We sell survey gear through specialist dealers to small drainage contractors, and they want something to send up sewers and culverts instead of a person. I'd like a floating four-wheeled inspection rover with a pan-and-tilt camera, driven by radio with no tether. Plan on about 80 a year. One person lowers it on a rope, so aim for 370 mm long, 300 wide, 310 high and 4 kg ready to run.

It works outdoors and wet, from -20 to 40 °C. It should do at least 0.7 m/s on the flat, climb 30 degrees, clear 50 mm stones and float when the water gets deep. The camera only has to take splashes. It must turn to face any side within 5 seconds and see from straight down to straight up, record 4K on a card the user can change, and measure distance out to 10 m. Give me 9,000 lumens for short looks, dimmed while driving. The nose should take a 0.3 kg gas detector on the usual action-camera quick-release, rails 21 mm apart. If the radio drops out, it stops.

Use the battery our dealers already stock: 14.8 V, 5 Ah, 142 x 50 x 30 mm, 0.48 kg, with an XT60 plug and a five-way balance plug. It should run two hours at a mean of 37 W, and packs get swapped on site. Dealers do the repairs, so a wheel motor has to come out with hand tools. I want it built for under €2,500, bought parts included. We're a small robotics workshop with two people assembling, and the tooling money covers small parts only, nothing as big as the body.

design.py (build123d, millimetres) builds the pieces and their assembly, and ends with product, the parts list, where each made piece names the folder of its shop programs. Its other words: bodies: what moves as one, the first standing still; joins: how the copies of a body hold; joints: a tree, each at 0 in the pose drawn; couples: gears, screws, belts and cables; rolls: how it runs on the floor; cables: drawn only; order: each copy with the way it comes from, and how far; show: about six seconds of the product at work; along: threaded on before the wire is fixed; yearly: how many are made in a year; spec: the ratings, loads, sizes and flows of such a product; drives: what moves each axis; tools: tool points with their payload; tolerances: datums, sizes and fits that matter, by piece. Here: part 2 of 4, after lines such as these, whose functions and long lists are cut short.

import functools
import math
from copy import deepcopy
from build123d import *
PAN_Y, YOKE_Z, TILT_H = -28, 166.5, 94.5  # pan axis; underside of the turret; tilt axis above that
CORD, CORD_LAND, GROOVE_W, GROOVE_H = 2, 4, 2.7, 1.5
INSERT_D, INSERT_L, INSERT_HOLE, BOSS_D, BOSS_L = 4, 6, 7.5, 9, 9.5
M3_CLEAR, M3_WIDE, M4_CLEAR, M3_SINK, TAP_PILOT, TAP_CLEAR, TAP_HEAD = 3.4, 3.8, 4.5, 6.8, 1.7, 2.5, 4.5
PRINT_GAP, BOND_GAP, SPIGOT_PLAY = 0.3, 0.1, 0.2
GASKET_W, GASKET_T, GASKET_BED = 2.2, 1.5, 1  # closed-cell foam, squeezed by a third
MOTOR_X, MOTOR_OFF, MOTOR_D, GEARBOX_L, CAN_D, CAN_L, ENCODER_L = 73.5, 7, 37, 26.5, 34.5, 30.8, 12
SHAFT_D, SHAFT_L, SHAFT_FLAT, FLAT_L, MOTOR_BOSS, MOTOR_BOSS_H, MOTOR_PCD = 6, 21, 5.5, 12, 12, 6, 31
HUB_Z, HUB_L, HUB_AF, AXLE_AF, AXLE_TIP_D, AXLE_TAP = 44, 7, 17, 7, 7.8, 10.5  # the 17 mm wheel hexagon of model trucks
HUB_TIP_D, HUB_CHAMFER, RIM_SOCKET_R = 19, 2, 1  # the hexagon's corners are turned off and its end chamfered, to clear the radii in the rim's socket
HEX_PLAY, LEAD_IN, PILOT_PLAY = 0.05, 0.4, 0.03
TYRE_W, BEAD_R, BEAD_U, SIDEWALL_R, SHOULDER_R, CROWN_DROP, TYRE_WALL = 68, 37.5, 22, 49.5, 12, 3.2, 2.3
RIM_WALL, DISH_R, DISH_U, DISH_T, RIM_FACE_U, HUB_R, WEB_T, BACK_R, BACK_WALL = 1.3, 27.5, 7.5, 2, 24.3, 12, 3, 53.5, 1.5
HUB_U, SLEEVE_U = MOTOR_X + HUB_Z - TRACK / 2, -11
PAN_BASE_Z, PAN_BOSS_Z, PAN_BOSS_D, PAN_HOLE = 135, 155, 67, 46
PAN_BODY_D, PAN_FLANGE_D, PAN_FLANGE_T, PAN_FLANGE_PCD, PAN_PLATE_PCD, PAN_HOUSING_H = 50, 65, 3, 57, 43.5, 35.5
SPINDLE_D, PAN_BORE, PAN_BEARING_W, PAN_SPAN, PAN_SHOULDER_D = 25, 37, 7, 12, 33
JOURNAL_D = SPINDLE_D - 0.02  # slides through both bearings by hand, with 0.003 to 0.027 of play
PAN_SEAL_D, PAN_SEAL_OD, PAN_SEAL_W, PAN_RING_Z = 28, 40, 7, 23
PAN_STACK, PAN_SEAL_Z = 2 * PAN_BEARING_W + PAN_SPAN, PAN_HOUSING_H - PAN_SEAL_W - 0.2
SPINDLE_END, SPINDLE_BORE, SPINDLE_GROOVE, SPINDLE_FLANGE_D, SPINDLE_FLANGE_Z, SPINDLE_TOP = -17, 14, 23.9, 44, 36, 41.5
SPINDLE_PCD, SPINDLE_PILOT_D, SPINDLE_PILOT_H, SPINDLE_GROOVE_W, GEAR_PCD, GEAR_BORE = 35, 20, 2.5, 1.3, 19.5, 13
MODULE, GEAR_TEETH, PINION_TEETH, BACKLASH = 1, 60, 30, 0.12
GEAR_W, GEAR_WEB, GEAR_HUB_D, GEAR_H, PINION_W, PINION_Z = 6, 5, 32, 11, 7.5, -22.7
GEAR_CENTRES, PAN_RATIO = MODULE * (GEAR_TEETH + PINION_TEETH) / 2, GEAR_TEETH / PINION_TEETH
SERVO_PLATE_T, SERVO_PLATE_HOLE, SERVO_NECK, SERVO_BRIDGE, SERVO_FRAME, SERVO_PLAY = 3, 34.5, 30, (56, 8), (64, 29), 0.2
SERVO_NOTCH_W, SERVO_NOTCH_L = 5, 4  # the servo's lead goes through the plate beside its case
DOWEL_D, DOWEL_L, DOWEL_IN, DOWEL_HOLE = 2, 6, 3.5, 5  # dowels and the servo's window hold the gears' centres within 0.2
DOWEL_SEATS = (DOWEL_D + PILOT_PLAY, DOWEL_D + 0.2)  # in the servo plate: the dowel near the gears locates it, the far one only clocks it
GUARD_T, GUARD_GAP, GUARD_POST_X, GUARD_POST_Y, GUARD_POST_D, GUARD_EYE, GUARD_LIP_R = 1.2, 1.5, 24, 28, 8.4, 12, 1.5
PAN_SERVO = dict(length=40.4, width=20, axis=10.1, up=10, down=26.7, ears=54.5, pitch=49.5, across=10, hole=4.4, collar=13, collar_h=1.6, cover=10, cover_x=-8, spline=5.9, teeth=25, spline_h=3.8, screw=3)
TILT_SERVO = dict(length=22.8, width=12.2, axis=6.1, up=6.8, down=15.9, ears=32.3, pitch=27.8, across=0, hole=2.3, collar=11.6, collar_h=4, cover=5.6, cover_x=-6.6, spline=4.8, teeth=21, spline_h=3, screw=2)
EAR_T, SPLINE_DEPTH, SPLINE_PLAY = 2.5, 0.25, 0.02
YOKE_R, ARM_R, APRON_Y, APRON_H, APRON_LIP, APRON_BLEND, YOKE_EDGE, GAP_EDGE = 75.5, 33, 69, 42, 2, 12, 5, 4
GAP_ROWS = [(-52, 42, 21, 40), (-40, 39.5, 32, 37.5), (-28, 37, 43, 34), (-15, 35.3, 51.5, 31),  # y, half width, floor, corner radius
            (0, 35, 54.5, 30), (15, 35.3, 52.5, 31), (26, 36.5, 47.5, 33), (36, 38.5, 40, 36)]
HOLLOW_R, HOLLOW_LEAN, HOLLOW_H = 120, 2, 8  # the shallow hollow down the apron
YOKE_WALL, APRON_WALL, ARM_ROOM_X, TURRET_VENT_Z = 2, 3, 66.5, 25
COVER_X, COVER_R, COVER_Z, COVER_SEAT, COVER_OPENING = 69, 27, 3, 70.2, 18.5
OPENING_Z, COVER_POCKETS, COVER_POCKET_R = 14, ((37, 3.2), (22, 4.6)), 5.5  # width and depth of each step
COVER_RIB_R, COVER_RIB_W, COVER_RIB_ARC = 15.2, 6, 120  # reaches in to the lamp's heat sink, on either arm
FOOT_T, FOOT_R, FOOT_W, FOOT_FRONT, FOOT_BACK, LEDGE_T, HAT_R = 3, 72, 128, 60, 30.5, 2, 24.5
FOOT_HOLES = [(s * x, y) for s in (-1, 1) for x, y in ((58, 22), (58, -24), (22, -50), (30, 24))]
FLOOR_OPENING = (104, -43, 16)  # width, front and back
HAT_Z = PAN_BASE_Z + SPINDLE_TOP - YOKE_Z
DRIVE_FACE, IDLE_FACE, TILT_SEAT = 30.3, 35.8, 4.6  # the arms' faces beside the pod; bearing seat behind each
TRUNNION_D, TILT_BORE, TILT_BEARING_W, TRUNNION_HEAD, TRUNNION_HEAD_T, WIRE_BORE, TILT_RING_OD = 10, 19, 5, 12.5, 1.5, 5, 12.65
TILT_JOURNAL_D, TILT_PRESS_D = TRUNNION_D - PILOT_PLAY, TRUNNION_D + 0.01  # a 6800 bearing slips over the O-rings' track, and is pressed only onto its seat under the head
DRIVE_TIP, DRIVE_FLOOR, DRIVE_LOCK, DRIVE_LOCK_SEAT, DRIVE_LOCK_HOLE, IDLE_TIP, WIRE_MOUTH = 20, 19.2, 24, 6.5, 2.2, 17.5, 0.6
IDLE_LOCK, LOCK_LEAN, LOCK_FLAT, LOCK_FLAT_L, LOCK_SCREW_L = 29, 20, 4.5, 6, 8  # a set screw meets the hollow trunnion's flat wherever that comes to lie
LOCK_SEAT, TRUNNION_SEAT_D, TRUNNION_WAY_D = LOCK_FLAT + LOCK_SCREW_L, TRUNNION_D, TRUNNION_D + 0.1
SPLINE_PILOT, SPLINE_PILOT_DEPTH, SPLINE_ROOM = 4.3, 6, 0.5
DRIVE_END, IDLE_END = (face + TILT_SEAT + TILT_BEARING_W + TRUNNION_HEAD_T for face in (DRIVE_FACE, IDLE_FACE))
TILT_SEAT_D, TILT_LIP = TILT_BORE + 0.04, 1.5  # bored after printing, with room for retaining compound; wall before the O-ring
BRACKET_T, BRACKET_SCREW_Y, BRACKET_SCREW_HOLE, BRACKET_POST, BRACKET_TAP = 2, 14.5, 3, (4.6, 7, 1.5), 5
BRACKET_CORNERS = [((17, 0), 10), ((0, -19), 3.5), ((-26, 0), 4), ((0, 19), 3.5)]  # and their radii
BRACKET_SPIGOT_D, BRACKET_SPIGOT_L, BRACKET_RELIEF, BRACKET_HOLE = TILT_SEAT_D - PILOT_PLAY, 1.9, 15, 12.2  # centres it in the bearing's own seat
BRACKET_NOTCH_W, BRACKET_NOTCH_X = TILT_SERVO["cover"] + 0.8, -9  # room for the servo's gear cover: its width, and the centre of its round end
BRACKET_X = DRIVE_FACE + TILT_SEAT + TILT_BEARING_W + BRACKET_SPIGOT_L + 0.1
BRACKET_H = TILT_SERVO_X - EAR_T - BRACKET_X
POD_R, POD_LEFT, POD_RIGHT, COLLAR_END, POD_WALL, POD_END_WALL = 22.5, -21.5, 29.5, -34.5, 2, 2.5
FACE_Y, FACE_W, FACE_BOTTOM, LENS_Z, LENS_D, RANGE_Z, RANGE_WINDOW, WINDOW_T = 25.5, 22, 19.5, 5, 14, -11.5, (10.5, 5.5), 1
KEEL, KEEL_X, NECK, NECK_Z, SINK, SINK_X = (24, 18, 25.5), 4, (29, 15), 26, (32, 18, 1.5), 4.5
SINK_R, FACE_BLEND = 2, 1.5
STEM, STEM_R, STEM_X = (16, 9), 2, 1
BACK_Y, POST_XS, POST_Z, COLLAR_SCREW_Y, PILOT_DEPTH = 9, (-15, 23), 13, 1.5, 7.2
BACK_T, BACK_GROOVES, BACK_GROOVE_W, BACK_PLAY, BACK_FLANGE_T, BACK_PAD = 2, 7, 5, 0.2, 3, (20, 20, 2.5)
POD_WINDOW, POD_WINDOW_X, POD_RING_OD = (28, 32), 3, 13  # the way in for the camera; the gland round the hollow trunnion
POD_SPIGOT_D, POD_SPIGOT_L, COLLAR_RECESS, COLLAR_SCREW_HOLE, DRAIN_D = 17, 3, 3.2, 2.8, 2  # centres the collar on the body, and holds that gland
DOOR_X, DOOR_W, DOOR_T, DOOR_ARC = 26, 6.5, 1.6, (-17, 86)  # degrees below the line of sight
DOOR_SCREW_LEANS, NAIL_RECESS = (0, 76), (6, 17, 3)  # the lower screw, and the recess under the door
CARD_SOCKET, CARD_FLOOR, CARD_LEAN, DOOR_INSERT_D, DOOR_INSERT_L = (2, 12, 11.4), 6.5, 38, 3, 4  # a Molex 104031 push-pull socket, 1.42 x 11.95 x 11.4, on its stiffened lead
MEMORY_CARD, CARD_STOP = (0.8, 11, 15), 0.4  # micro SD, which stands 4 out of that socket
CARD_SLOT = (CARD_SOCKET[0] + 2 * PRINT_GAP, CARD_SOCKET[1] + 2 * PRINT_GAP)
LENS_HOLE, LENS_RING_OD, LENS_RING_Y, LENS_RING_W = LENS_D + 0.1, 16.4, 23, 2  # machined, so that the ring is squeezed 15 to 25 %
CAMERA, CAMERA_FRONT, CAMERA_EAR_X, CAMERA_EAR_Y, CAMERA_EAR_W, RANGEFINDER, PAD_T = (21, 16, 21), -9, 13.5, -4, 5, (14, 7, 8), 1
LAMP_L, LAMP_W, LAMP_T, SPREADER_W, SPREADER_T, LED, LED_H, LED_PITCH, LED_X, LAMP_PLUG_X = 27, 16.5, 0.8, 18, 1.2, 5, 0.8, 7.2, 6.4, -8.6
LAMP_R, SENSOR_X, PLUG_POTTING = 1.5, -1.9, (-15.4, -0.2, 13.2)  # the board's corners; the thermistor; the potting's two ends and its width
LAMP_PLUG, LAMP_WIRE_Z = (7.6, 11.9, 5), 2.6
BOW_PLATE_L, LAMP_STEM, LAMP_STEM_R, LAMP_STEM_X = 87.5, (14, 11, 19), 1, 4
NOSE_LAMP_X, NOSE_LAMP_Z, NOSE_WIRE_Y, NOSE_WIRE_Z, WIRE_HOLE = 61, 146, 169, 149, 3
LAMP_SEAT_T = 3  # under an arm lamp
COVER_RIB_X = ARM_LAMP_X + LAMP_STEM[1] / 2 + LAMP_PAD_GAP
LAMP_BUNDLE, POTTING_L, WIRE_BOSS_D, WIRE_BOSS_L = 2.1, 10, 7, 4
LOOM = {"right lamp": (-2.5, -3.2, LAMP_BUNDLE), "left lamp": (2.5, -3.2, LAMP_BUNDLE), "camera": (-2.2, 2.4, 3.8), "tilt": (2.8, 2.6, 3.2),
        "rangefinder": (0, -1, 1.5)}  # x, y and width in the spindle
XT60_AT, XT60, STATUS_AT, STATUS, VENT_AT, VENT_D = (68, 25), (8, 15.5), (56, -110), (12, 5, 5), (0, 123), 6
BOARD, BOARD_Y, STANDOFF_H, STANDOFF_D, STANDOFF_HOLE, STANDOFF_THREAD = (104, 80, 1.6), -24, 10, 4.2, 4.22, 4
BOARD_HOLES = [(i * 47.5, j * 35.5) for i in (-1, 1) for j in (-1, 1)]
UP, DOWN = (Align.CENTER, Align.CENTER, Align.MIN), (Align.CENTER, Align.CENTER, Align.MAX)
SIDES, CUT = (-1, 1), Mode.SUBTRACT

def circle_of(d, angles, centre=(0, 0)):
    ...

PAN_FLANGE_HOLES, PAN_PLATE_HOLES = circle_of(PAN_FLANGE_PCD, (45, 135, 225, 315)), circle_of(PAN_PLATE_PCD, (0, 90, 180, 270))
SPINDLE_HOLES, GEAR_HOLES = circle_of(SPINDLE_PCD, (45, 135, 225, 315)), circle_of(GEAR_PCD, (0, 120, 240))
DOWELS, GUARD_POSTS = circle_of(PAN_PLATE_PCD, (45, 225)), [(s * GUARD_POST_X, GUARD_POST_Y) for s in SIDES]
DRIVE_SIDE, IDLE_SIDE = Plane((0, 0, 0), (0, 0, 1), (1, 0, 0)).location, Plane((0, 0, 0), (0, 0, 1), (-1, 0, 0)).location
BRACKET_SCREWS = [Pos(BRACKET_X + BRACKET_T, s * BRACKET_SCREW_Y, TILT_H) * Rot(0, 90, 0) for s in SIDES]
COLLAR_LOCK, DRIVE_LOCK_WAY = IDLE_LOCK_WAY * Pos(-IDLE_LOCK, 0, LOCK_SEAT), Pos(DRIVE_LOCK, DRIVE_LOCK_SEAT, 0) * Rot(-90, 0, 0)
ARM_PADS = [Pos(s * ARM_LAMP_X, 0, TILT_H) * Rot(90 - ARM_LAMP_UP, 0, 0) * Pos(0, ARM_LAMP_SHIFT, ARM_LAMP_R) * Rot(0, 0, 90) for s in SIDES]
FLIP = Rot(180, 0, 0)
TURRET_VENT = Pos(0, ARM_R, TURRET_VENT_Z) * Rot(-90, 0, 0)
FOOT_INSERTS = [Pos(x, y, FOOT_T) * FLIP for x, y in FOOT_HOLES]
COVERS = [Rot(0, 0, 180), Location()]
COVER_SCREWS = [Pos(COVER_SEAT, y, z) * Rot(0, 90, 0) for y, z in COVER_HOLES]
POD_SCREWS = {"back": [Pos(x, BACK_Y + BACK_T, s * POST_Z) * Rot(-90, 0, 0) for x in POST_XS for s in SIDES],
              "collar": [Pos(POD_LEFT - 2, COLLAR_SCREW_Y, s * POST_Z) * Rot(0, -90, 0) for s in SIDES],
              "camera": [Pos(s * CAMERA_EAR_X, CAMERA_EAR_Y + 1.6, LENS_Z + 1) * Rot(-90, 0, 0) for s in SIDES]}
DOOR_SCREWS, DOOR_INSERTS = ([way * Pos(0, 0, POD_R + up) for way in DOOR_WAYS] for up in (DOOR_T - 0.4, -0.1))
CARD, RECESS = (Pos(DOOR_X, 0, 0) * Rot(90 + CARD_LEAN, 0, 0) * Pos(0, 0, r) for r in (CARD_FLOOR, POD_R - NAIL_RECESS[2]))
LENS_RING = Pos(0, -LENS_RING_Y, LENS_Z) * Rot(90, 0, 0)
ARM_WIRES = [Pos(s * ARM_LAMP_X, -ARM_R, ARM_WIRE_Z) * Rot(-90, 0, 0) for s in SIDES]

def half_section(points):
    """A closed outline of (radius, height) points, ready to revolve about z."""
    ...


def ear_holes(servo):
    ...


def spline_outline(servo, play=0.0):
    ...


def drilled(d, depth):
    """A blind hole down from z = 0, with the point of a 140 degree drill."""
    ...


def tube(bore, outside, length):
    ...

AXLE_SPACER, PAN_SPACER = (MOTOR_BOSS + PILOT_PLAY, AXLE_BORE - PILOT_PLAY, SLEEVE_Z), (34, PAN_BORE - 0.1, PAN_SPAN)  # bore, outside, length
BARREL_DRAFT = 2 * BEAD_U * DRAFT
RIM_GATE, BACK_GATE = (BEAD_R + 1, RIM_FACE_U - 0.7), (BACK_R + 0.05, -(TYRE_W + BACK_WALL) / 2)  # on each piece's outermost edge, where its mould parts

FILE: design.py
def make_rim():
    web, barrel, floor = HUB_U + HUB_L, BEAD_R - BARREL_DRAFT - RIM_WALL, DISH_U - DISH_T
    with BuildPart() as socket:  # for the 17 mm hexagon; rounded at its corners and its floor, so that a knock finds no notch
        with BuildSketch(Plane.XY.offset(HUB_U)):
            RegularPolygon(HUB_AF / 2 + 0.15, 6, major_radius=False)
        extrude(amount=HUB_L, taper=0.6)
        fillet(socket.edges().filter_by(lambda edge: edge.center().Z > HUB_U + 1), RIM_SOCKET_R)
    with BuildPart() as rim:
        with BuildSketch(Plane.XZ) as section:
            Polygon((0, HUB_U), (HUB_R - 0.1, HUB_U), (HUB_R, floor), (DISH_R + DISH_T - 1.2, floor), (DISH_R + DISH_T + 0.3, BEAD_U - 1.5), (DISH_R + 4.5, BEAD_U + 0.3), (barrel - BARREL_DRAFT, BEAD_U + 0.3),
                    (barrel, -BEAD_U), (BEAD_R - BARREL_DRAFT, -BEAD_U), (BEAD_R, BEAD_U), (RIM_GATE[0] - 0.05, BEAD_U + 0.9), RIM_GATE, (RIM_GATE[0] - 0.05, RIM_FACE_U), (DISH_R + 0.5, RIM_FACE_U),
                    (DISH_R - 1, DISH_U), (HUB_R - 1, DISH_U), (HUB_R - 2, web + WEB_T), (0, web + WEB_T), align=None)
            fillet(section.vertices().sort_by_distance((DISH_R, RIM_FACE_U, 0))[0], 4.5)
            fillet(section.vertices().sort_by_distance((DISH_R - 1, DISH_U, 0))[0], 3)
            fillet(section.vertices().sort_by_distance((DISH_R + 1, floor, 0))[0], 3 + DISH_T)
            for root in ((HUB_R, floor), (HUB_R - 1, DISH_U), (barrel, BEAD_U + 0.3)):
                fillet(section.vertices().sort_by_distance((*root, 0))[0], 0.8)
        revolve(axis=Axis.Z)
        add(socket.part, mode=CUT)
        Hole(M4_CLEAR / 2)
    return rim.part


def make_rim_back():
    """Closes the rim toward the hull, so that the wheel holds air; its flange lies on the tyre's wall."""
    spigot, sleeve, lip = BEAD_R - BARREL_DRAFT - RIM_WALL - 0.05, HUB_R + 0.05, -TYRE_W / 2 - 0.05
    roots = [(spigot - 1.6, 0.5 - BEAD_U), (sleeve + 1.6, SLEEVE_U + 1.2)]
    knees = [(SIDEWALL_R, lip), (SIDEWALL_R - BACK_WALL * math.tan(math.radians(22.5)), lip - BACK_WALL)]
    with BuildPart() as back:
        with BuildSketch(Plane.XZ) as section:
            Polygon((sleeve, HUB_U + 4), (sleeve - 0.16, SLEEVE_U), (BEAD_R + 3.2, -BEAD_U - 5.3), knees[1], (BACK_R, lip - BACK_WALL), BACK_GATE, (BACK_R, lip), knees[0], (BEAD_R, -BEAD_U),
                    (spigot, -BEAD_U), (spigot - 0.1, 4.5 - BEAD_U), (spigot - 0.5, 5 - BEAD_U), (spigot - 1.5, 5 - BEAD_U), *roots, (sleeve + 1.45, HUB_U + 4), align=None)
            for corner, radius in (*zip(knees, (9, 9 + BACK_WALL)), *zip(roots, (0.6, 0.6))):
                fillet(section.vertices().sort_by_distance((*corner, 0))[0], radius)
        revolve(axis=Axis.Z)
    return back.part


# ---------------------------------------------------------------- pan drive

PAN_SPIGOT_D, PAN_RING_ROOT, PAN_FLANGE_TOP = PAN_HOLE - SPIGOT_PLAY, PAN_HOLE - 3.2, PAN_BOSS_Z - PAN_BASE_Z
PAN_HOUSING_OUT = [(PAN_BODY_D / 2 - 0.3, 0), (PAN_BODY_D / 2, 0.3), (PAN_BODY_D / 2, PAN_FLANGE_TOP - PAN_FLANGE_T), (PAN_FLANGE_D / 2, PAN_FLANGE_TOP - PAN_FLANGE_T),
                   (PAN_FLANGE_D / 2, PAN_FLANGE_TOP), (PAN_SPIGOT_D / 2, PAN_FLANGE_TOP), (PAN_SPIGOT_D / 2, PAN_HOUSING_H - 1), (PAN_SPIGOT_D / 2 - 0.5, PAN_HOUSING_H)]
PAN_HOUSING_IN = [(PAN_BORE / 2 + 0.4, 0), (PAN_BORE / 2, 0.4), (PAN_BORE / 2, PAN_STACK + 0.15), (PAN_SHOULDER_D / 2, PAN_STACK + 0.15),
                  (PAN_SHOULDER_D / 2, PAN_SEAL_Z), (PAN_SEAL_OD / 2, PAN_SEAL_Z), (PAN_SEAL_OD / 2, PAN_HOUSING_H - 1), (PAN_SEAL_OD / 2 + 0.35, PAN_HOUSING_H)]
SPINDLE_SHAPE = [(SPINDLE_D / 2 - 0.55, SPINDLE_END), (SPINDLE_D / 2 - 0.05, SPINDLE_END + 0.5), (SPINDLE_D / 2 - 0.05, -1), (JOURNAL_D / 2, -0.5), (JOURNAL_D / 2, PAN_STACK),
                 (PAN_SEAL_D / 2 - 0.5, PAN_STACK), (PAN_SEAL_D / 2, PAN_STACK + 1.5), (PAN_SEAL_D / 2, SPINDLE_FLANGE_Z), (SPINDLE_FLANGE_D / 2, SPINDLE_FLANGE_Z), (SPINDLE_FLANGE_D / 2, SPINDLE_TOP),
                 (SPINDLE_PILOT_D / 2 - 0.1, SPINDLE_TOP), (SPINDLE_PILOT_D / 2 - 0.1, SPINDLE_TOP + SPINDLE_PILOT_H - 0.5), (SPINDLE_PILOT_D / 2 - 0.6, SPINDLE_TOP + SPINDLE_PILOT_H)]
TAP_DEPTH, TAP_DRILL_DEPTH = 8, 10  # blind M3 threads


def tapped_m3():
    with BuildPart() as hole:
        add(drilled(2.5, TAP_DRILL_DEPTH))
        Cylinder(1.5, TAP_DEPTH, align=DOWN)
    return hole.part


def make_pan_housing():
    with BuildPart() as housing:
        revolve(half_section(PAN_HOUSING_OUT + PAN_HOUSING_IN[::-1]), Axis.Z)
        with BuildSketch(Plane.XY.offset(PAN_RING_Z)):
            Circle(PAN_HOLE)
            Circle(PAN_RING_ROOT / 2, mode=CUT)
        extrude(amount=GROOVE_W, mode=CUT)
        with Locations(*[(x, y, 0) for x, y in PAN_FLANGE_HOLES]):
            Hole(M3_WIDE / 2)
        with Locations(*[Pos(x, y, 0) * FLIP for x, y in PAN_PLATE_HOLES]):
            add(tapped_m3(), mode=CUT)
        with Locations(*[Pos(x, y, 0) * FLIP for x, y in DOWELS]):
            add(drilled(DOWEL_D, DOWEL_HOLE), mode=CUT)
    return housing.part


def make_pan_spacer():
    return tube(*PAN_SPACER)


def make_pan_spindle():
    with BuildPart() as spindle:
        revolve(half_section([(SPINDLE_BORE / 2, SPINDLE_END), *SPINDLE_SHAPE, (SPINDLE_BORE / 2, SPINDLE_SHAPE[-1][1])]), Axis.Z)
        with BuildSketch():  # groove for a DIN 471 circlip
            Circle(SPINDLE_D)
            Circle(SPINDLE_GROOVE / 2, mode=CUT)
        extrude(amount=-SPINDLE_GROOVE_W, mode=CUT)
        with Locations(*[(x, y, SPINDLE_TOP) for x, y in SPINDLE_HOLES]):
            Cylinder(1.5, SPINDLE_TOP - SPINDLE_FLANGE_Z, align=DOWN, mode=CUT)
        with Locations(*[Pos(x, y, SPINDLE_END) * FLIP for x, y in GEAR_HOLES]):
            add(tapped_m3(), mode=CUT)
    return spindle.part


def make_loom_potting():
    """Resin poured round the cores: it shuts the way into the hull and holds the loom's turning end."""
    with BuildPart() as plug:
        with BuildSketch():
            Circle(SPINDLE_BORE / 2)
            for x, y, d in LOOM.values():
                with Locations((x, y)):
                    Circle(d / 2, mode=CUT)
        extrude(amount=-POTTING_L)
    return plug.part


def gear_outline(teeth):
    """Involute teeth of 20 degrees, the first on +x."""
    pitch, pressure = MODULE * teeth / 2, math.radians(20)
    base, root, tip = pitch * math.cos(pressure), pitch - 1.25 * MODULE, pitch + MODULE
    involute = lambda r: math.tan(math.acos(min(base / r, 1))) - math.acos(min(base / r, 1))
    half = lambda r: math.degrees((math.pi * MODULE / 2 - BACKLASH) / (2 * pitch) + involute(pitch) - involute(r))
    with BuildSketch() as outline:
        with BuildLine():
            for k in range(teeth):
                rising, falling = ([circle_of(2 * r, [360 * k / teeth + s * half(r)])[0] for r in (root, pitch, tip)] for s in SIDES)
                ThreePointArc(*rising)
                Line(rising[2], falling[2])
                ThreePointArc(*falling)
                Line(falling[0], circle_of(2 * root, [360 * (k + 1) / teeth - half(root)])[0])
        make_face()
    return outline.sketch


def make_pan_gear():
    with BuildPart() as gear:
        extrude(gear_outline(GEAR_TEETH), GEAR_W)
        Cylinder(GEAR_HUB_D / 2, GEAR_H, align=UP)
        with Locations((0, 0, GEAR_H)):
            Cylinder(SPINDLE_D / 2, GEAR_H - GEAR_WEB, align=DOWN, mode=CUT)
        Hole(GEAR_BORE / 2)
        with Locations(*[(x, y, 0) for x, y in GEAR_HOLES]):
            Hole(M3_CLEAR / 2)
    return gear.part


PINION_FLOOR = -PINION_Z - SERVO_PLATE_T - PAN_SERVO["up"] - PAN_SERVO["collar_h"] - PAN_SERVO["spline_h"]


def make_pan_pinion():
    with BuildPart() as pinion:
        extrude(gear_outline(PINION_TEETH), PINION_W)
        with BuildSketch(Plane.XY.offset(PINION_FLOOR)):  # 25-tooth spline of standard servos
            Polygon(*spline_outline(PAN_SERVO, SPLINE_PLAY), align=None)
        extrude(amount=PINION_W, mode=CUT)
        Hole(M3_CLEAR / 2)
    return pinion.part


SERVO_HOLES = [(x, GEAR_CENTRES + y) for x, y in ear_holes(PAN_SERVO)]


def make_servo_plate():
    middle = (PAN_SERVO["axis"] - PAN_SERVO["length"] / 2, GEAR_CENTRES)
    with BuildPart() as plate:
        with BuildSketch() as outline:
            Circle(PAN_BODY_D / 2 + 0.5)
            Rectangle(SERVO_NECK, GEAR_CENTRES, align=(Align.CENTER, Align.MIN))
            with Locations((0, GUARD_POST_Y)):
                Rectangle(*SERVO_BRIDGE)
            with Locations(middle):
                Rectangle(*SERVO_FRAME)
            fillet(outline.vertices().filter_by(lambda v: v.Y > 1), 2)
            with Locations(middle):
                Rectangle(PAN_SERVO["length"] + 0.6, PAN_SERVO["width"] + SERVO_PLAY, mode=CUT)
            with Locations((PAN_SERVO["axis"], GEAR_CENTRES)):
                SlotOverall(2 * SERVO_NOTCH_L, SERVO_NOTCH_W, mode=CUT)
            Circle(SERVO_PLATE_HOLE / 2, mode=CUT)
            with Locations(*PAN_PLATE_HOLES):
                Circle(M3_CLEAR / 2, mode=CUT)
            with Locations(*SERVO_HOLES, *GUARD_POSTS):
                Circle(1.5, mode=CUT)
            for place, d in zip(DOWELS, DOWEL_SEATS):
                with Locations(place):
                    Circle(d / 2, mode=CUT)
        extrude(amount=SERVO_PLATE_T)
    return plate.part


GUARD_FLOOR, GUARD_SEAT = PINION_Z - 3 - GUARD_GAP, -SERVO_PLATE_T - 2.5


def make_gear_guard():
    """A tray that keeps slack cables out of the gears; its rounded eye leads the loom past the turning screw heads."""
    wheels = [((0, 0), MODULE * (GEAR_TEETH + 2) / 2 + GUARD_GAP), ((0, GEAR_CENTRES), MODULE * (PINION_TEETH + 2) / 2 + GUARD_GAP)]
    base, height = GUARD_FLOOR - GUARD_T, PINION_Z + PINION_W - GUARD_FLOOR
    with BuildPart() as guard:
        with BuildSketch(Plane.XY.offset(base)):
            for centre, r in wheels:
                with Locations(centre):
                    Circle(r + GUARD_T)
        extrude(amount=GUARD_T + height)
        with Locations(*[(x, y, base) for x, y in GUARD_POSTS]):
            Cylinder(GUARD_POST_D / 2, -SERVO_PLATE_T - base, align=UP)
            Cylinder(3, GUARD_SEAT - base, align=UP, mode=CUT)
            Hole(M3_CLEAR / 2)
        for centre, r in wheels:
            with Locations((*centre, GUARD_FLOOR)):
                Cylinder(r, -GUARD_FLOOR, align=UP, mode=CUT)
        with Locations((0, 0, GUARD_FLOOR)):
            Cylinder(GUARD_EYE / 2 + 2 * GUARD_LIP_R, 2 * GUARD_LIP_R + 0.4, align=DOWN)
        Hole(GUARD_EYE / 2)
        fillet(guard.edges().filter_by(GeomType.CIRCLE).filter_by(lambda edge: abs(edge.radius - GUARD_EYE / 2) < 0.01), GUARD_LIP_R)
    return guard.part


# ---------------------------------------------------------------- turret

def yoke_block(wall):
    """The turret before its gap is cut: a bell-shaped side view inside a cylinder."""
    r, back = ARM_R - wall, APRON_WALL * 1.35 * bool(wall)
    with BuildPart() as block:
        with BuildSketch(Plane.YZ) as side:
            with BuildLine():
                knee = APRON_H - (back - wall) * (APRON_H - APRON_LIP) / (APRON_Y - ARM_R)
                Polyline((-r, TILT_H), (-r, knee), (back - APRON_Y, APRON_LIP), (back - APRON_Y, 0), (r, 0), (r, TILT_H))
                ThreePointArc((r, TILT_H), (0, TILT_H + r), (-r, TILT_H))
            make_face()
            fillet(side.vertices().sort_by_distance((-r, knee, 0))[0], APRON_BLEND + wall)
        extrude(amount=YOKE_R + 10, both=True)
        Cylinder(YOKE_R - wall, 4 * TILT_H, mode=Mode.INTERSECT)
        middles = [(e, e.center()) for e in block.edges()]
        fillet([e for e, m in middles if abs(math.hypot(m.X, m.Y) - YOKE_R + wall) < 0.1 and m.Z > YOKE_EDGE and (abs(m.Y) > 2 or m.Z > TILT_H)], YOKE_EDGE - wall)
    return block.part


def gap_body(wall):
    """The U between the arms, which flares toward both faces to free the camera's view."""
    sections = []
    for y, half, floor, corner in GAP_ROWS:
        lean = 1 + min(abs(y) / 70, 0.5)
        with BuildSketch(Plane.XZ.offset(-y)) as section:
            with Locations((0, floor - wall * lean)):
                Rectangle(2 * (half + wall), 150, align=(Align.CENTER, Align.MIN))
            fillet(section.vertices().group_by(Axis.Y)[0], corner + wall)
        sections.append(section.sketch)
    return loft(sections, mode=Mode.PRIVATE)


def arch(r, bottom, x=None):
    """A round-topped outline about the tilt axis: flat, or upright on the plane at x."""
    with BuildSketch(Plane.XY if x is None else Plane.YZ.offset(x)) as outline:
        with Locations((0, TILT_H)):
            Circle(r)
            Rectangle(2 * r, TILT_H - bottom, align=(Align.CENTER, Align.MAX))
    return outline.sketch


def foot_outline(grow):
    with BuildSketch() as outline:
        Circle(FOOT_R + grow)
        with Locations((0, (FOOT_BACK - FOOT_FRONT) / 2)):
            Rectangle(FOOT_W + 2 * grow, FOOT_FRONT + FOOT_BACK + 2 * grow, mode=Mode.INTERSECT)
    return outline.sketch


def floor_opening(grow):
    wide, front, back = FLOOR_OPENING
    with BuildSketch() as outline:
        with Locations((0, (front + back) / 2)):
            RectangleRounded(wide + 2 * grow, back - front + 2 * grow, 8 + grow)
        Circle(HAT_R + 3 + grow)
    return outline.sketch


def cover_opening(grow):
    return arch(COVER_OPENING + grow, OPENING_Z - grow)


def gasket(opening):
    """A band of foam round an opening, which is a function of how far its outline is grown."""
    with BuildPart() as band:
        with BuildSketch():
            add(opening(GASKET_W))
            add(opening(0), mode=CUT)
        extrude(amount=GASKET_T)
    return band.part


def make_yoke(stock=0):
    """With stock it is the yoke as printed, heavy in the seats of bearings, O-rings and the servo's bracket."""
    axis = Pos(0, 0, TILT_H)
    journals = [(axis * DRIVE_SIDE, DRIVE_FACE), (axis * IDLE_SIDE, IDLE_FACE)]
    slope = math.degrees(math.atan2(APRON_H - APRON_LIP, APRON_Y - ARM_R))
    with BuildPart() as room:
        add(yoke_block(YOKE_WALL))
        with Locations((0, 0, FOOT_T + LEDGE_T)):
            Box(2 * ARM_ROOM_X, 4 * YOKE_R, 2 * TILT_H, align=UP, mode=Mode.INTERSECT)
        add(gap_body(YOKE_WALL + 0.3), mode=CUT)
        with Locations(axis * IDLE_SIDE):
            Cylinder(POD_R + 3, IDLE_FACE + YOKE_WALL + 0.5, align=UP, mode=CUT)
        for side, end in ((DRIVE_SIDE, BRACKET_X + stock), (IDLE_SIDE, IDLE_END - TRUNNION_HEAD_T)):
            with Locations(axis * side):
                Cylinder(TILT_BORE / 2 + 3, end, align=UP, mode=CUT)
        with Locations(*[screw * Pos(0, 0, stock - BRACKET_T) for screw in BRACKET_SCREWS]):
            Cylinder(3, 10, align=DOWN, mode=CUT)
        with Locations(*[cover * screw for cover in COVERS for screw in COVER_SCREWS]):
            Cylinder(2.7, 8.5, align=DOWN, mode=CUT)
        with Locations(*FOOT_INSERTS):
            Cylinder(BOSS_D / 2, BOSS_L, align=DOWN, mode=CUT)
        with Locations(*ARM_WIRES):
            Cylinder(WIRE_BOSS_D / 2, WIRE_BOSS_L, align=UP, mode=CUT)
        with Locations(*ARM_PADS):  # the wall is backed across the arm, under each lamp's recess
            Box(LAMP_L, 2 * ARM_R, LAMP_SEAT_T, align=DOWN, mode=CUT)
    with BuildPart() as yoke:
        add(yoke_block(0))
        add(gap_body(0), mode=CUT)
        fillet(yoke.edges(Select.NEW), GAP_EDGE)
        with Locations(Pos(0, (HOLLOW_H - APRON_LIP) / math.tan(math.radians(slope)) - APRON_Y, HOLLOW_H) * Rot(slope - HOLLOW_LEAN, 0, 0) * Pos(0, 0, HOLLOW_R) * Rot(-90, 0, 0)):
            Cylinder(HOLLOW_R, 40, align=UP, mode=CUT)
        with BuildSketch(Plane.XY.offset(TILT_H)):  # the left arm swells out to meet the pod
            with BuildLine():
                flare = RadiusArc((DRIVE_FACE, POD_R), (DRIVE_FACE + 5.5, POD_R + 4.5), -9)
                Polyline(flare @ 1, (DRIVE_FACE + 9, POD_R + 4.5), (DRIVE_FACE + 9, 0), (DRIVE_FACE, 0), flare @ 0)
            make_face()
        revolve(axis=Axis((0, 0, TILT_H), (1, 0, 0)))
        add(room.part, mode=CUT)
        with Locations(axis * IDLE_SIDE):
            Cylinder(POD_R + 0.9, IDLE_FACE, align=UP, mode=CUT)
        for side, face in journals:
            for d, start, end in ((TRUNNION_D + 0.8, 0, TILT_LIP), (TILT_RING_OD - 2 * stock, TILT_LIP, TILT_SEAT), (15, TILT_SEAT - 0.6, TILT_SEAT),
                                  (TILT_SEAT_D - 2 * stock, TILT_SEAT, TILT_SEAT + TILT_BEARING_W + 3)):
                with Locations(side * Pos(0, 0, face + start)):
                    Cylinder(d / 2, end - start, align=UP, mode=CUT)
        with Locations(*BRACKET_SCREWS):
            Cylinder(TAP_PILOT / 2, 7.3, align=DOWN, mode=CUT)
        for cover in COVERS:
            extrude(cover * arch(COVER_R + 0.2, COVER_Z - 0.2, COVER_X), 10, mode=CUT)
            extrude(cover * (Plane.YZ.offset(ARM_ROOM_X - 0.5) * cover_opening(0)), 10, mode=CUT)
            extrude(cover * (Plane.YZ.offset(COVER_X - GASKET_BED) * cover_opening(GASKET_W + BOND_GAP)), 10, mode=CUT)
        with Locations(*[cover * screw for cover in COVERS for screw in COVER_SCREWS]):
            Cylinder(TAP_PILOT / 2, 7.3, align=DOWN, mode=CUT)
        extrude(foot_outline(PRINT_GAP), FOOT_T, mode=CUT)
        extrude(floor_opening(0), FOOT_T + LEDGE_T, mode=CUT)
        with Locations(TURRET_VENT):
            Cylinder(VENT_D / 2 + BOND_GAP, YOKE_WALL, align=DOWN, mode=CUT)
        with Locations(*FOOT_INSERTS):
            Cylinder(INSERT_D / 2, INSERT_HOLE, align=DOWN, mode=CUT)
        with Locations(*ARM_PADS):
            Box(LAMP_L, SPREADER_W + 1, LAMP_SEAT_T, align=DOWN)
            Box(LAMP_L + 10, SPREADER_W + 1, 5, align=UP, mode=CUT)
            with Locations((LAMP_STEM_X, 0, 0)):
                Box(LAMP_STEM[0] + 2 * PRINT_GAP, LAMP_STEM[1] + 2 * PRINT_GAP, LAMP_STEM[2] + PRINT_GAP, align=DOWN, mode=CUT)
        with Locations(*ARM_WIRES):  # for the lamp wires
            Cylinder(WIRE_HOLE / 2, 2 * WIRE_BOSS_L, mode=CUT)
    return yoke.part


def bracket_outline():
    with BuildSketch() as outline:
        Polygon(*[corner for corner, _ in BRACKET_CORNERS[::-1]], align=None)
        for corner, radius in BRACKET_CORNERS:
            fillet(outline.vertices().sort_by_distance((*corner, 0))[0], radius)
    return outline.sketch


def make_tilt_bracket():
    """Shuts in the driven bearing and carries the tilt servo, which floats on its screws until the spline has centred it."""
    ears = ear_holes(TILT_SERVO)
    with BuildPart() as bracket:
        extrude(bracket_outline(), BRACKET_T)
        Cylinder(BRACKET_SPIGOT_D / 2, BRACKET_SPIGOT_L, align=DOWN)
        with BuildSketch():
            with Locations(*ears):
                RectangleRounded(*BRACKET_POST)
        extrude(amount=BRACKET_H)
        Cylinder(BRACKET_RELIEF / 2, BRACKET_SPIGOT_L, align=DOWN, mode=CUT)
        Hole(BRACKET_HOLE / 2)
        with BuildSketch():
            SlotCenterPoint((BRACKET_NOTCH_X / 2, 0), (BRACKET_NOTCH_X, 0), BRACKET_NOTCH_W)
        extrude(amount=BRACKET_H, both=True, mode=CUT)
        with Locations(*[(0, s * BRACKET_SCREW_Y, 0) for s in SIDES]):
            Hole(BRACKET_SCREW_HOLE / 2)
        with Locations(*[(x, y, BRACKET_H) for x, y in ears]):
            add(drilled(1.6, BRACKET_TAP + 1), mode=CUT)
            Cylinder(1, BRACKET_TAP, align=DOWN, mode=CUT)
    return bracket.part


def make_arm_cover():
    """Aluminium in the turret's colour, so that it sheds the heat of the arm's lamp."""
    inside, rib = Plane.YZ.offset(COVER_X), CenterArc((0, TILT_H), COVER_RIB_R, 90 - COVER_RIB_ARC / 2, COVER_RIB_ARC)
    with BuildPart() as cover:
        extrude(arch(COVER_R, COVER_Z, COVER_X), 10)
        Cylinder(YOKE_R, 4 * TILT_H, mode=Mode.INTERSECT)
        for wide, depth in COVER_POCKETS:
            with BuildSketch(inside):
                with Locations((0, OPENING_Z)):
                    RectangleRounded(wide, TILT_H - OPENING_Z, COVER_POCKET_R, align=(Align.CENTER, Align.MIN))
            extrude(amount=depth, mode=CUT)
        with BuildSketch(inside):
            SlotArc(rib, COVER_RIB_W)
        extrude(amount=COVER_RIB_X - COVER_X)
        with Locations(*COVER_SCREWS):
            Cylinder(TAP_HEAD / 2, 10, align=UP, mode=CUT)
            Hole(TAP_CLEAR / 2)
    return cover.part


def make_cover_gasket():
    return gasket(cover_opening)


def make_foot_gasket():
    return gasket(floor_opening)

def make_turret_foot():
    with BuildPart() as foot:
        extrude(foot_outline(0), FOOT_T)
        with BuildSketch(Plane.XY.offset(FOOT_T)):
            add(floor_opening(GASKET_W + BOND_GAP))
            add(floor_opening(-BOND_GAP), mode=CUT)
        extrude(amount=-GASKET_BED, mode=CUT)
        Cylinder(HAT_R + 2.5, HAT_Z + FOOT_T, align=UP)
        with BuildSketch(*[Plane.XZ.rotated((0, 0, a)) for a in (0, 180, 215, 325)]):
            Polygon((HAT_R, FOOT_T), (FLOOR_OPENING[0] / 2 - 2, FOOT_T), (FLOOR_OPENING[0] / 2 - 2, FOOT_T + 1), (HAT_R + 2, HAT_Z + FOOT_T), (HAT_R, HAT_Z + FOOT_T), align=None)
        extrude(amount=1.25, both=True)
        Cylinder(HAT_R, HAT_Z, align=UP, mode=CUT)
        Hole(SPINDLE_PILOT_D / 2)
        with Locations(*[(x, y, 0) for x, y in SPINDLE_HOLES]):
            Hole(M3_CLEAR / 2)
        with Locations(*[Pos(x, y, 0) * FLIP for x, y in FOOT_HOLES]):
            CounterSinkHole(M3_CLEAR / 2, M3_SINK / 2, FOOT_T, 90)
    return foot.part


def trunnion_shape(tip, end):
    """From the tip: lead-in, journal, a cone up to the bearing's seat, and the head on which its inner ring stops."""
    journal, seat, shoulder = TILT_JOURNAL_D / 2, TILT_PRESS_D / 2, end - TRUNNION_HEAD_T
    return [(TRUNNION_D / 2 - 0.5, tip), (journal, tip + 1), (journal, shoulder - TILT_BEARING_W - LEAD_IN), (seat, shoulder - TILT_BEARING_W), (seat, shoulder),
            (TRUNNION_HEAD / 2, shoulder), (TRUNNION_HEAD / 2, end)]


def make_drive_trunnion():
    with BuildPart() as trunnion:
        revolve(half_section([(0, DRIVE_TIP), *trunnion_shape(DRIVE_TIP, DRIVE_END), (0, DRIVE_END)]), Axis.Z)
        with BuildSketch(Plane.XY.offset(DRIVE_END)):  # 21-tooth spline of micro servos
            Polygon(*spline_outline(TILT_SERVO, SPLINE_PLAY), align=None)
        extrude(amount=-TILT_SERVO["spline_h"] - SPLINE_ROOM, mode=CUT)
        with Locations((0, 0, DRIVE_END)):
            add(drilled(SPLINE_PILOT, SPLINE_PILOT_DEPTH), mode=CUT)
        with Locations(Pos(0, 0, DRIVE_LOCK) * Rot(90, 0, 0)):
            Hole(1)
    return trunnion.part


def make_hollow_trunnion():
    with BuildPart() as trunnion:
        revolve(half_section([(WIRE_BORE / 2, IDLE_TIP), *trunnion_shape(IDLE_TIP, IDLE_END), (WIRE_BORE / 2, IDLE_END)]), Axis.Z)
        with Locations((0, 0, IDLE_END), Pos(0, 0, IDLE_TIP) * FLIP):  # no sharp edge meets the cables
            Cone(WIRE_BORE / 2, WIRE_BORE / 2 + WIRE_MOUTH, WIRE_MOUTH, align=DOWN, mode=CUT)
        with Locations((LOCK_FLAT, 0, IDLE_LOCK)):  # no hole pierces the wall between the two O-rings
            Box(TRUNNION_D, TRUNNION_D, LOCK_FLAT_L, align=(Align.MIN, Align.CENTER, Align.CENTER), mode=CUT)
    return trunnion.part


# ---------------------------------------------------------------- camera pod

def barrel(r, x0, x1):
    return Solid.make_cylinder(r, x1 - x0, Plane((x0, 0, 0), (0, 0, -1), (1, 0, 0)))


POD_ROOM = (POD_R - POD_WALL, POD_LEFT + POD_END_WALL, POD_RIGHT - POD_END_WALL)
POD_RING_FLOOR = POD_LEFT - COLLAR_RECESS + GROOVE_W  # the collar shuts the gland's other side
BACK_XS = (POD_ROOM[1] + BACK_PLAY, POD_ROOM[2] - BACK_PLAY)
BACK_GROOVE_XS = [POST_XS[0] + k * (POST_XS[1] - POST_XS[0]) / (BACK_GROOVES - 1) for k in range(BACK_GROOVES)]


def pod_window(grow):
    """The opening behind the camera, notched for its ear; the back's screws stand outside its gasket."""
    with BuildSketch() as outline:
        with Locations((POD_WINDOW_X, 0)):
            RectangleRounded(POD_WINDOW[0] + 2 * grow, POD_WINDOW[1] + 2 * grow, 1 + grow)
        with Locations((0, LENS_Z + 1)):
            RectangleRounded(2 * (CAMERA_EAR_X + PRINT_GAP + grow) + CAMERA_EAR_W, CAMERA_EAR_W + 2 * (PRINT_GAP + grow), 1 + grow)
    return outline.sketch


def card_frame():
    with BuildSketch() as frame:
        Rectangle(NAIL_RECESS[0], NAIL_RECESS[1] - 2 * PRINT_GAP)
        with Locations((-PRINT_GAP, 0)):
            Rectangle(*CARD_SLOT, mode=CUT)
    return frame.sketch


def make_pod_body(stock=0):
    """With stock it is the body as printed: heavy round the tilt axis and the lens, and without the lens's gland and the drilled holes."""
    (inner, x0, x1), spigot_end = POD_ROOM, POD_LEFT - POD_SPIGOT_L
    with BuildPart() as room:
        add(barrel(*POD_ROOM))
        with Locations(*[(x + s * 1.2, 3, t * (POST_Z + 2.5)) for x, s in zip(POST_XS, SIDES) for t in SIDES]):
            Box(8, 12, 10.6, mode=CUT)
        with Locations((0, BACK_Y - BACK_FLANGE_T, 0)):  # flange for the back
            Box(3 * POD_R, POD_R, 3 * POD_R, align=(Align.CENTER, Align.MIN, Align.CENTER), mode=CUT)
        with Locations((x1, 0, 0)):  # the drive trunnion's bore is blind
            Box(x1 - DRIVE_FLOOR + POD_WALL, 14, 14, align=(Align.MAX, Align.CENTER, Align.CENTER), mode=CUT)
        add(barrel(POD_RING_OD / 2 + POD_WALL, x0, 0.5 - IDLE_TIP), mode=CUT)
        with Locations(*DOOR_INSERTS):
            Box(7, 7, DOOR_INSERT_L + 1 + POD_WALL, align=DOWN, mode=CUT)
        with Locations(RECESS * Pos(0, 0, -POD_WALL)):
            Box(NAIL_RECESS[0] + 2 * POD_WALL, NAIL_RECESS[1] + 2 * POD_WALL, POD_R, align=UP, mode=CUT)
        with Locations(*[screw * Pos(0, 0, -1.6) for screw in POD_SCREWS["camera"]]):
            Cylinder(2.4, POD_R, align=DOWN, mode=CUT)
    with BuildPart() as body:
        add(barrel(POD_R, POD_LEFT - stock, POD_RIGHT))
        chamfer(body.edges().filter_by(GeomType.CIRCLE).sort_by(Axis.X)[0], 0.3 + stock)
        chamfer(body.edges().filter_by(GeomType.CIRCLE).sort_by(Axis.X)[-1], 0.3)
        add(barrel(POD_SPIGOT_D / 2 + stock, spigot_end - stock, POD_LEFT))
        with BuildSketch(Plane.XZ.offset(3)) as face:  # the flat face round lens and rangefinder
            with Locations((0, LENS_Z)):
                Circle(FACE_W / 2)
                Rectangle(FACE_W, LENS_Z + FACE_BOTTOM, align=(Align.CENTER, Align.MAX))
            fillet(face.vertices().group_by(Axis.Y)[0], 1.5)
        extrude(amount=FACE_Y - 3)
        fillet(body.edges(Select.NEW), FACE_BLEND)
        fillet(body.faces().sort_by(Axis.Y)[0].edges(), 1)
        with BuildSketch():
            with Locations((KEEL_X, -1)):
                RectangleRounded(*KEEL[:2], 2)
        extrude(amount=-KEEL[2])
        with BuildSketch():
            with Locations((SINK_X, 0)):
                RectangleRounded(*NECK, 2)
        extrude(amount=NECK_Z)
        add(room.part, mode=CUT)
        with Locations((x0, BACK_Y, 0)):  # open at the back
            Box(x1 - x0, POD_R, 3 * POD_R, align=(Align.MIN, Align.MIN, Align.CENTER), mode=CUT)
        extrude(Plane.XZ.offset(-BACK_Y) * pod_window(0), BACK_FLANGE_T, mode=CUT)
        extrude(Plane.XZ.offset(-BACK_Y) * pod_window(GASKET_W + BOND_GAP), GASKET_BED, mode=CUT)
        with BuildSketch(Plane.XY.offset(NECK_Z)):
            with Locations((STEM_X, 0)):
                RectangleRounded(STEM[0] + 2 * BOND_GAP, STEM[1] + 2 * BOND_GAP, STEM_R + BOND_GAP)
        extrude(amount=-10, mode=CUT)
        with BuildSketch(Plane.XZ.offset(FACE_Y)):
            with Locations((0, LENS_Z)):
                Circle(LENS_HOLE / 2 - stock)
            with Locations((0, RANGE_Z)):
                SlotOverall(RANGE_WINDOW[0] - 1.6, RANGE_WINDOW[1] - 1.6)
        extrude(amount=-15, mode=CUT)
        with BuildSketch(Plane.XZ.offset(FACE_Y)):
            with Locations((0, RANGE_Z)):
                SlotOverall(RANGE_WINDOW[0] + 2 * BOND_GAP, RANGE_WINDOW[1] + 2 * BOND_GAP)
        extrude(amount=-1.3, mode=CUT)
        with Locations((0, 2.3 - FACE_Y, RANGE_Z)):
            Box(RANGEFINDER[0] + 2 * BOND_GAP, 15, RANGEFINDER[2] + 2 * BOND_GAP, align=(Align.CENTER, Align.MIN, Align.CENTER), mode=CUT)
        with Locations(CARD * Pos(-PRINT_GAP, 0, 0)):  # the card's socket is bonded to the end wall in this slot
            Box(*CARD_SLOT, POD_R, align=UP, mode=CUT)
        with Locations(RECESS * Pos(-NAIL_RECESS[0] / 2 - PRINT_GAP, 0, 0)):  # the card stands 2.4 out of its floor
            Box(2 * NAIL_RECESS[0], *NAIL_RECESS[1:], align=(Align.MIN, Align.CENTER, Align.MIN), mode=CUT)
        with Locations(*DOOR_INSERTS):
            Cylinder(DOOR_INSERT_D / 2, 2 * (DOOR_INSERT_L + 1), mode=CUT)
        add(barrel(TRUNNION_SEAT_D / 2 - stock, DRIVE_FLOOR, POD_RIGHT), mode=CUT)
        add(barrel(TRUNNION_WAY_D / 2 - stock, spigot_end, 0.5 - IDLE_TIP), mode=CUT)
        add(barrel(POD_RING_OD / 2 - stock, spigot_end - stock, POD_RING_FLOOR - stock), mode=CUT)
        with Locations(DRIVE_LOCK_WAY):
            Cylinder(TAP_HEAD / 2, 5, align=UP, mode=CUT)
        with Locations(*POD_SCREWS["back"], *POD_SCREWS["collar"]):
            Cylinder(TAP_PILOT / 2, PILOT_DEPTH, align=DOWN, mode=CUT)
        if not stock:
            with Locations(LENS_RING):  # groove for the O-ring round the lens
                Cylinder(LENS_RING_OD / 2, LENS_RING_W, mode=CUT)
            with Locations(DRIVE_LOCK_WAY):
                Cylinder(DRIVE_LOCK_HOLE / 2, DRIVE_LOCK_SEAT, align=DOWN, mode=CUT)
            with Locations(*POD_SCREWS["camera"]):
                add(drilled(TAP_PILOT, PILOT_DEPTH), mode=CUT)
    return body.part


def make_pod_back():
    """Finned aluminium, on a pad against the camera. With the sink on top it makes about 10 K/W: 70 C at 3 W in air of 40 C."""
    with BuildPart() as back:
        add(barrel(POD_R, *BACK_XS))
        split(bisect_by=Plane.XZ.offset(-BACK_Y), keep=Keep.BOTTOM)
        with Locations(*[(x, BACK_Y + BACK_T, 0) for x in BACK_GROOVE_XS]):
            Box(BACK_GROOVE_W, POD_R, 2 * POD_R, align=(Align.CENTER, Align.MIN, Align.CENTER), mode=CUT)
        with Locations(*POD_SCREWS["back"]):
            Hole(TAP_CLEAR / 2)
    return back.part


def make_pod_gasket():
    return gasket(pod_window)


def make_pod_collar(stock=0):
    """With stock it is the collar as printed, heavy on its face and in its two bores."""
    face, recess = POD_LEFT + stock, (POD_SPIGOT_D + PILOT_PLAY) / 2
    with BuildPart() as collar:
        add(barrel(POD_R, COLLAR_END, face))
        chamfer(collar.edges().filter_by(GeomType.CIRCLE).sort_by(Axis.X)[-1], 0.3 + stock)
        chamfer(collar.edges().filter_by(GeomType.CIRCLE).sort_by(Axis.X)[0], 0.3)
        with BuildSketch(Plane.YZ.offset(face)):  # lightening pockets
            Circle(POD_R - POD_WALL)
            Circle(POD_SPIGOT_D / 2 + POD_WALL, mode=CUT)
            with Locations((-2.5, 0)):
                Rectangle(16, 2 * POD_R, mode=CUT)
        extrude(amount=COLLAR_END - face + POD_WALL, mode=CUT)
        add(barrel(TRUNNION_SEAT_D / 2 - stock, COLLAR_END, face), mode=CUT)
        add(barrel(recess - stock, POD_LEFT - COLLAR_RECESS + stock, face), mode=CUT)
        if not stock:
            with Locations(IDLE_SIDE * Pos(0, 0, -face)):
                Cone(recess + LEAD_IN, recess, LEAD_IN, align=UP, mode=CUT)
        with Locations(*POD_SCREWS["collar"]):
            Cylinder(TAP_HEAD / 2, POD_R, align=UP, mode=CUT)
            Hole(COLLAR_SCREW_HOLE / 2)
        with Locations(COLLAR_LOCK):
            Cylinder(2.1, POD_R, align=UP, mode=CUT)
            Cylinder(INSERT_D / 2, LOCK_SEAT, align=DOWN, mode=CUT)
        with Locations(COLLAR_LOCK * Pos(0, 0, DRAIN_D / 2) * Rot(0, -90, 0), *[IDLE_SIDE * Pos(-14.5, s * 12.5, -COLLAR_END - 2 * POD_WALL) for s in SIDES]):  # drains
            Cylinder(DRAIN_D / 2, POD_R, align=UP, mode=CUT)
    return collar.part


def make_card_door():
    with BuildPart() as door:
        extrude(RECESS * Pos(0, 0, GASKET_BED) * card_frame(), NAIL_RECESS[2] - GASKET_BED + 0.1)  # presses the gasket round the card's end
        with BuildSketch(Plane.XZ.rotated((90 + DOOR_ARC[0], 0, 0))):
            with Locations((DOOR_X, POD_R)):
                Rectangle(DOOR_W, DOOR_T, align=(Align.CENTER, Align.MIN))
        revolve(axis=Axis.X, revolution_arc=DOOR_ARC[1] - DOOR_ARC[0])
        with Locations(CARD * Pos(-PRINT_GAP, 0, 0)):  # room for the card's corners
            Box(CARD_SLOT[0], MEMORY_CARD[1] + 2 * PRINT_GAP, CARD_STOP + MEMORY_CARD[2] + 0.4, align=UP, mode=CUT)
        with Locations(*DOOR_SCREWS):
            Cylinder(TAP_HEAD / 2, 2, align=UP, mode=CUT)
            Hole(TAP_CLEAR / 2, DOOR_T)
    return door.part


def make_door_gasket():
    with BuildPart() as band:
        extrude(card_frame(), GASKET_T)
    return band.part


CAMERA_TOP = LENS_Z + CAMERA[2] / 2
STEM_H = NECK_Z - CAMERA_TOP - 0.8 * PAD_T
CAMERA_SINK = dict(plate=SINK, plate_r=SINK_R, stem=(*STEM, STEM_H), stem_r=STEM_R, stem_x=STEM_X - SINK_X)
LAMP_SINK = dict(plate=(LAMP_L, SPREADER_W, SPREADER_T), plate_r=1, stem=LAMP_STEM, stem_r=LAMP_STEM_R, stem_x=LAMP_STEM_X)


def stemmed_sink(plate, plate_r, stem, stem_r, stem_x):
    with BuildPart() as sink:
        with BuildSketch():
            RectangleRounded(*plate[:2], plate_r)
        extrude(amount=plate[2])
        with BuildSketch():  # stem through the wall
            with Locations((stem_x, 0)):
                RectangleRounded(*stem[:2], stem_r)
        extrude(amount=-stem[2])
    return sink.part


def make_camera_heat_sink():
    return stemmed_sink(**CAMERA_SINK)


def make_range_window():
    with BuildPart() as window:
        with BuildSketch():
            SlotOverall(*RANGE_WINDOW)
        extrude(amount=WINDOW_T)
    return window.part


# ---------------------------------------------------------------- boards

def make_arm_heat_sink():
    return stemmed_sink(**LAMP_SINK)


def make_lamp_board():
    with BuildPart() as board:
        with BuildSketch():
            RectangleRounded(LAMP_L, LAMP_W, LAMP_R)
        extrude(amount=LAMP_T)
    return board.part


def make_control_board():
    with BuildPart() as board:
        Box(*BOARD, align=UP)
        with Locations(*[(x, y, 0) for x, y in BOARD_HOLES]):
            Hole(1.6)
    return board.part


# ---------------------------------------------------------------- bought parts

def screw(d, length, head):
    """Shank down from z = 0; head is its (radius, height) outline; a hexagon socket in its top."""
    with BuildPart() as part:
        revolve(half_section([(0, -length), (0.4 * d, -length), (d / 2, 0.12 * d - length), *head, (0, head[-1][1])]), Axis.Z)
        with BuildSketch(Plane.XY.offset(head[-1][1])):
            RegularPolygon(0.3 * d, 6, major_radius=False)
        extrude(amount=-0.35 * d, mode=CUT)
    return part.part


def cap_screw(d, length):
    r = {2: 1.9, 3: 2.75}[d]
    return screw(d, length, [(d / 2, 0), (r, 0), (r, 0.9 * d), (r - 0.08 * d, d)])


def button_screw(d, length):
    return screw(d, length, [(d / 2, 0), (0.95 * d, 0), (0.95 * d, 0.08 * d), (0.76 * d, 0.36 * d), (0.4 * d, 0.55 * d)])


def countersunk_screw(length):
    return screw(3, length, [(1.5, -1.86), (3.36, 0)])


def tapping_screw(length):
    return screw(2.2, length, [(1.1, 0), (2.1, 0), (2.1, 1), (1.4, 1.8)])


def set_screw(d, length):
    """Its socket end is at z = 0."""
    return screw(d, length, [(d / 2, 0)])


def o_ring(bore, cord):
    with BuildPart() as ring:
        Torus((bore + cord) / 2, cord / 2)
    return ring.part


def bearing_rings(bore, outside, width):
    split_d = bore + 0.32 * (outside - bore)
    return tube(bore, split_d, width), tube(split_d + 0.4, outside, width)


def shaft_seal(bore, outside, width):
    """Its open side, with the lip, faces +z."""
    r, h = bore / 2, (outside - bore) / 2
    outline = [(0.93, 0), (1, 0.1), (1, 0.9), (0.93, 1), (0.75, 1), (0.75, 0.3), (0.36, 0.3), (0.4, 0.95), (0.23, 0.95), (0, 0.76), (0, 0.68), (0.2, 0.28), (0.22, 0)]
    with BuildPart() as seal:
        revolve(half_section([(r + a * h, b * width) for a, b in outline]), Axis.Z)
    return seal.part


def v_ring(shaft, fitted):
    """Form A, of 3 mm section: its back is at z = 0, and its lip presses on the face that stands the fitted width below."""
    r = shaft / 2
    with BuildPart() as ring:
        revolve(half_section([(r - 0.1, 0), (r + 2.4, 0), (r + 3, -2.3), (r + 0.9, -2.7), (r + 3.1, 0.4 - fitted), (r + 2.8, -0.2 - fitted), (r - 0.1, -3.4)]), Axis.Z)
    return ring.part


def circlip(groove, band, lug, thickness):
    """DIN 471: band and lug are their widths outside the groove's diameter."""
    with BuildPart() as clip:
        with BuildSketch():
            Circle(groove / 2 + lug)
            Rectangle(3 * band + 2, 2 * groove, align=(Align.CENTER, Align.MAX), mode=Mode.INTERSECT)
            Circle(groove / 2 + band)
            Circle(groove / 2, mode=CUT)
            Rectangle(1.2 * band, 2 * groove, align=(Align.CENTER, Align.MAX), mode=CUT)
        extrude(amount=thickness)
    return clip.part


def make_gear_motor():
    end = -GEARBOX_L - CAN_L
    with BuildPart() as motor:
        with Locations((0, MOTOR_OFF, 0)):
            Cylinder(MOTOR_D / 2, GEARBOX_L, align=DOWN)
            Cylinder(CAN_D / 2, -end, align=DOWN)
            Cylinder(5, 2.5 - end, align=DOWN)
            with Locations((0, 0, end - 2.5)):
                Cylinder(CAN_D / 2 - 1, 1.6, align=DOWN)  # encoder board
                Cylinder(7, ENCODER_L - 2.5, align=DOWN)  # magnet
                with Locations((0, 11.5, 0)):
                    Box(14, 6, 7, align=DOWN)  # six-way socket
            with PolarLocations(MOTOR_PCD / 2, 6, 30):
                Cylinder(1.5, 4, align=DOWN, mode=CUT)
        Cylinder(MOTOR_BOSS / 2, MOTOR_BOSS_H, align=UP)
        Cylinder(SHAFT_D / 2 + 0.03, 2 * MOTOR_BOSS_H, mode=CUT)
    return motor.part


def make_motor_shaft():
    with BuildPart() as shaft:
        with Locations((0, 0, SHAFT_L)):
            Cylinder(SHAFT_D / 2 - 0.01, SHAFT_L + MOTOR_BOSS_H - 0.1, align=DOWN)
        chamfer(shaft.edges().group_by(Axis.Z)[-1], 0.4)
        with Locations((0, SHAFT_FLAT - SHAFT_D / 2, SHAFT_L)):
            Box(SHAFT_D, SHAFT_D, FLAT_L, align=(Align.CENTER, Align.MIN, Align.MAX), mode=CUT)
    return shaft.part


def servo_case(servo):
    middle, top = servo["axis"] - servo["length"] / 2, servo["up"] + servo["collar_h"]
    with BuildPart() as case:
        with BuildSketch(Plane.XY.offset(-servo["down"])):
            with Locations((middle, 0)):
                RectangleRounded(servo["length"], servo["width"], 1)
        extrude(amount=servo["down"] + servo["up"])
        with BuildSketch():
            with Locations((middle, 0)):
                RectangleRounded(servo["ears"], servo["width"], 1)
            with Locations(*ear_holes(servo)):
                Circle(servo["hole"] / 2, mode=CUT)
        extrude(amount=EAR_T)
        Cylinder(servo["collar"] / 2, top, align=UP)
        with Locations((servo["cover_x"], 0, 0)):
            Cylinder(servo["cover"] / 2, top, align=UP)
        with Locations((0, 0, top)):
            Hole(servo["spline"] / 2 + 0.05, 3)
    return case.part


def servo_output(servo):
    top = servo["up"] + servo["collar_h"]
    with BuildPart() as output:
        with BuildSketch(Plane.XY.offset(top)):
            Polygon(*spline_outline(servo), align=None)
        extrude(amount=servo["spline_h"])
        with Locations((0, 0, top)):
            Cylinder(servo["spline"] / 2 + 0.01, 2.95, align=DOWN)
        with Locations((0, 0, top + servo["spline_h"])):
            Hole(servo["screw"] / 2, servo["spline_h"] + 1)
    return output.part


def block(length, wide, high, corner=0.5):
    with BuildPart() as part:
        with BuildSketch():
            RectangleRounded(length, wide, corner)
        extrude(amount=high)
    return part.part


def make_camera():
    with BuildPart() as camera:
        with Locations((0, CAMERA_FRONT, 0)):
            Box(*CAMERA, align=(Align.CENTER, Align.MIN, Align.CENTER))
        with BuildSketch(Plane.XZ.offset(-CAMERA_EAR_Y)):
            with Locations((0, 1)):
                SlotCenterToCenter(2 * CAMERA_EAR_X, CAMERA_EAR_W)
            with Locations(*[(s * CAMERA_EAR_X, 1) for s in SIDES]):
                Circle(TAP_CLEAR / 2, mode=CUT)
        extrude(amount=-1.6)
        with Locations(Rot(90, 0, 0)):  # M12 lens
            Cylinder(LENS_D / 2, FACE_Y + 1, align=UP)
            with Locations((0, 0, FACE_Y + 1)):
                Cone(4.2, 5.8, 1.2, align=DOWN, mode=CUT)
    return camera.part


def make_camera_lens():
    with BuildPart() as lens:
        with BuildSketch(Plane.XZ):
            with BuildLine():
                dome = RadiusArc((0, 1.6), (4.1, 0), 6.1)
                Polyline(dome @ 1, (0, 0), dome @ 0)
            make_face()
        revolve(axis=Axis.Z)
    return lens.part


def make_rangefinder():
    with BuildPart() as module:
        Box(*RANGEFINDER, align=(Align.CENTER, Align.MIN, Align.CENTER))
        with Locations(*[Pos(s * 2.3, 0, 0) * Rot(90, 0, 0) for s in SIDES]):
            Hole(1.6, 2)
    return module.part


def make_lamp_plug():
    with BuildPart() as plug:  # four-way JST PH
        Box(*LAMP_PLUG, align=UP)
        with Locations((-4.5, 0, 0.6)):
            Box(3, 9.8, 4, align=UP)
        with Locations(*[(-3, y, LAMP_PLUG[2]) for y in (-3, 3)]):
            Box(4, 1, 1.4, mode=CUT)
        with Locations((LAMP_PLUG[0] / 2, 0, 0)):  # solder tails
            with GridLocations(0, 2, 1, 4):
                Box(1.6, 0.5, 3, align=UP)
    return plug.part


def make_plug_potting():
    """Clear silicone, run into the mated plug and over its tails and the thermistor; it peels off when a board is changed."""
    (back, front, wide), high = PLUG_POTTING, LAMP_PLUG[2]
    with BuildPart() as potting:
        with BuildSketch(Plane.XZ):
            Polygon((back, 0), (front, 0), (front, LED_H), (LAMP_PLUG_X + LAMP_PLUG[0] / 2, high), (back + 0.8, high), (back, high - 0.8), align=None)
        extrude(amount=wide / 2, both=True)
        with Locations((LAMP_PLUG_X, 0, 0)):
            add(make_lamp_plug(), mode=CUT)
        with Locations((SENSOR_X, 0, 0)):
            Box(1, 1.8, 0.8, align=UP, mode=CUT)
        with Locations(Pos(back, 0, LAMP_WIRE_Z) * Rot(0, 90, 0)):
            Cylinder(LAMP_BUNDLE / 2, 2, mode=CUT)
    return potting.part
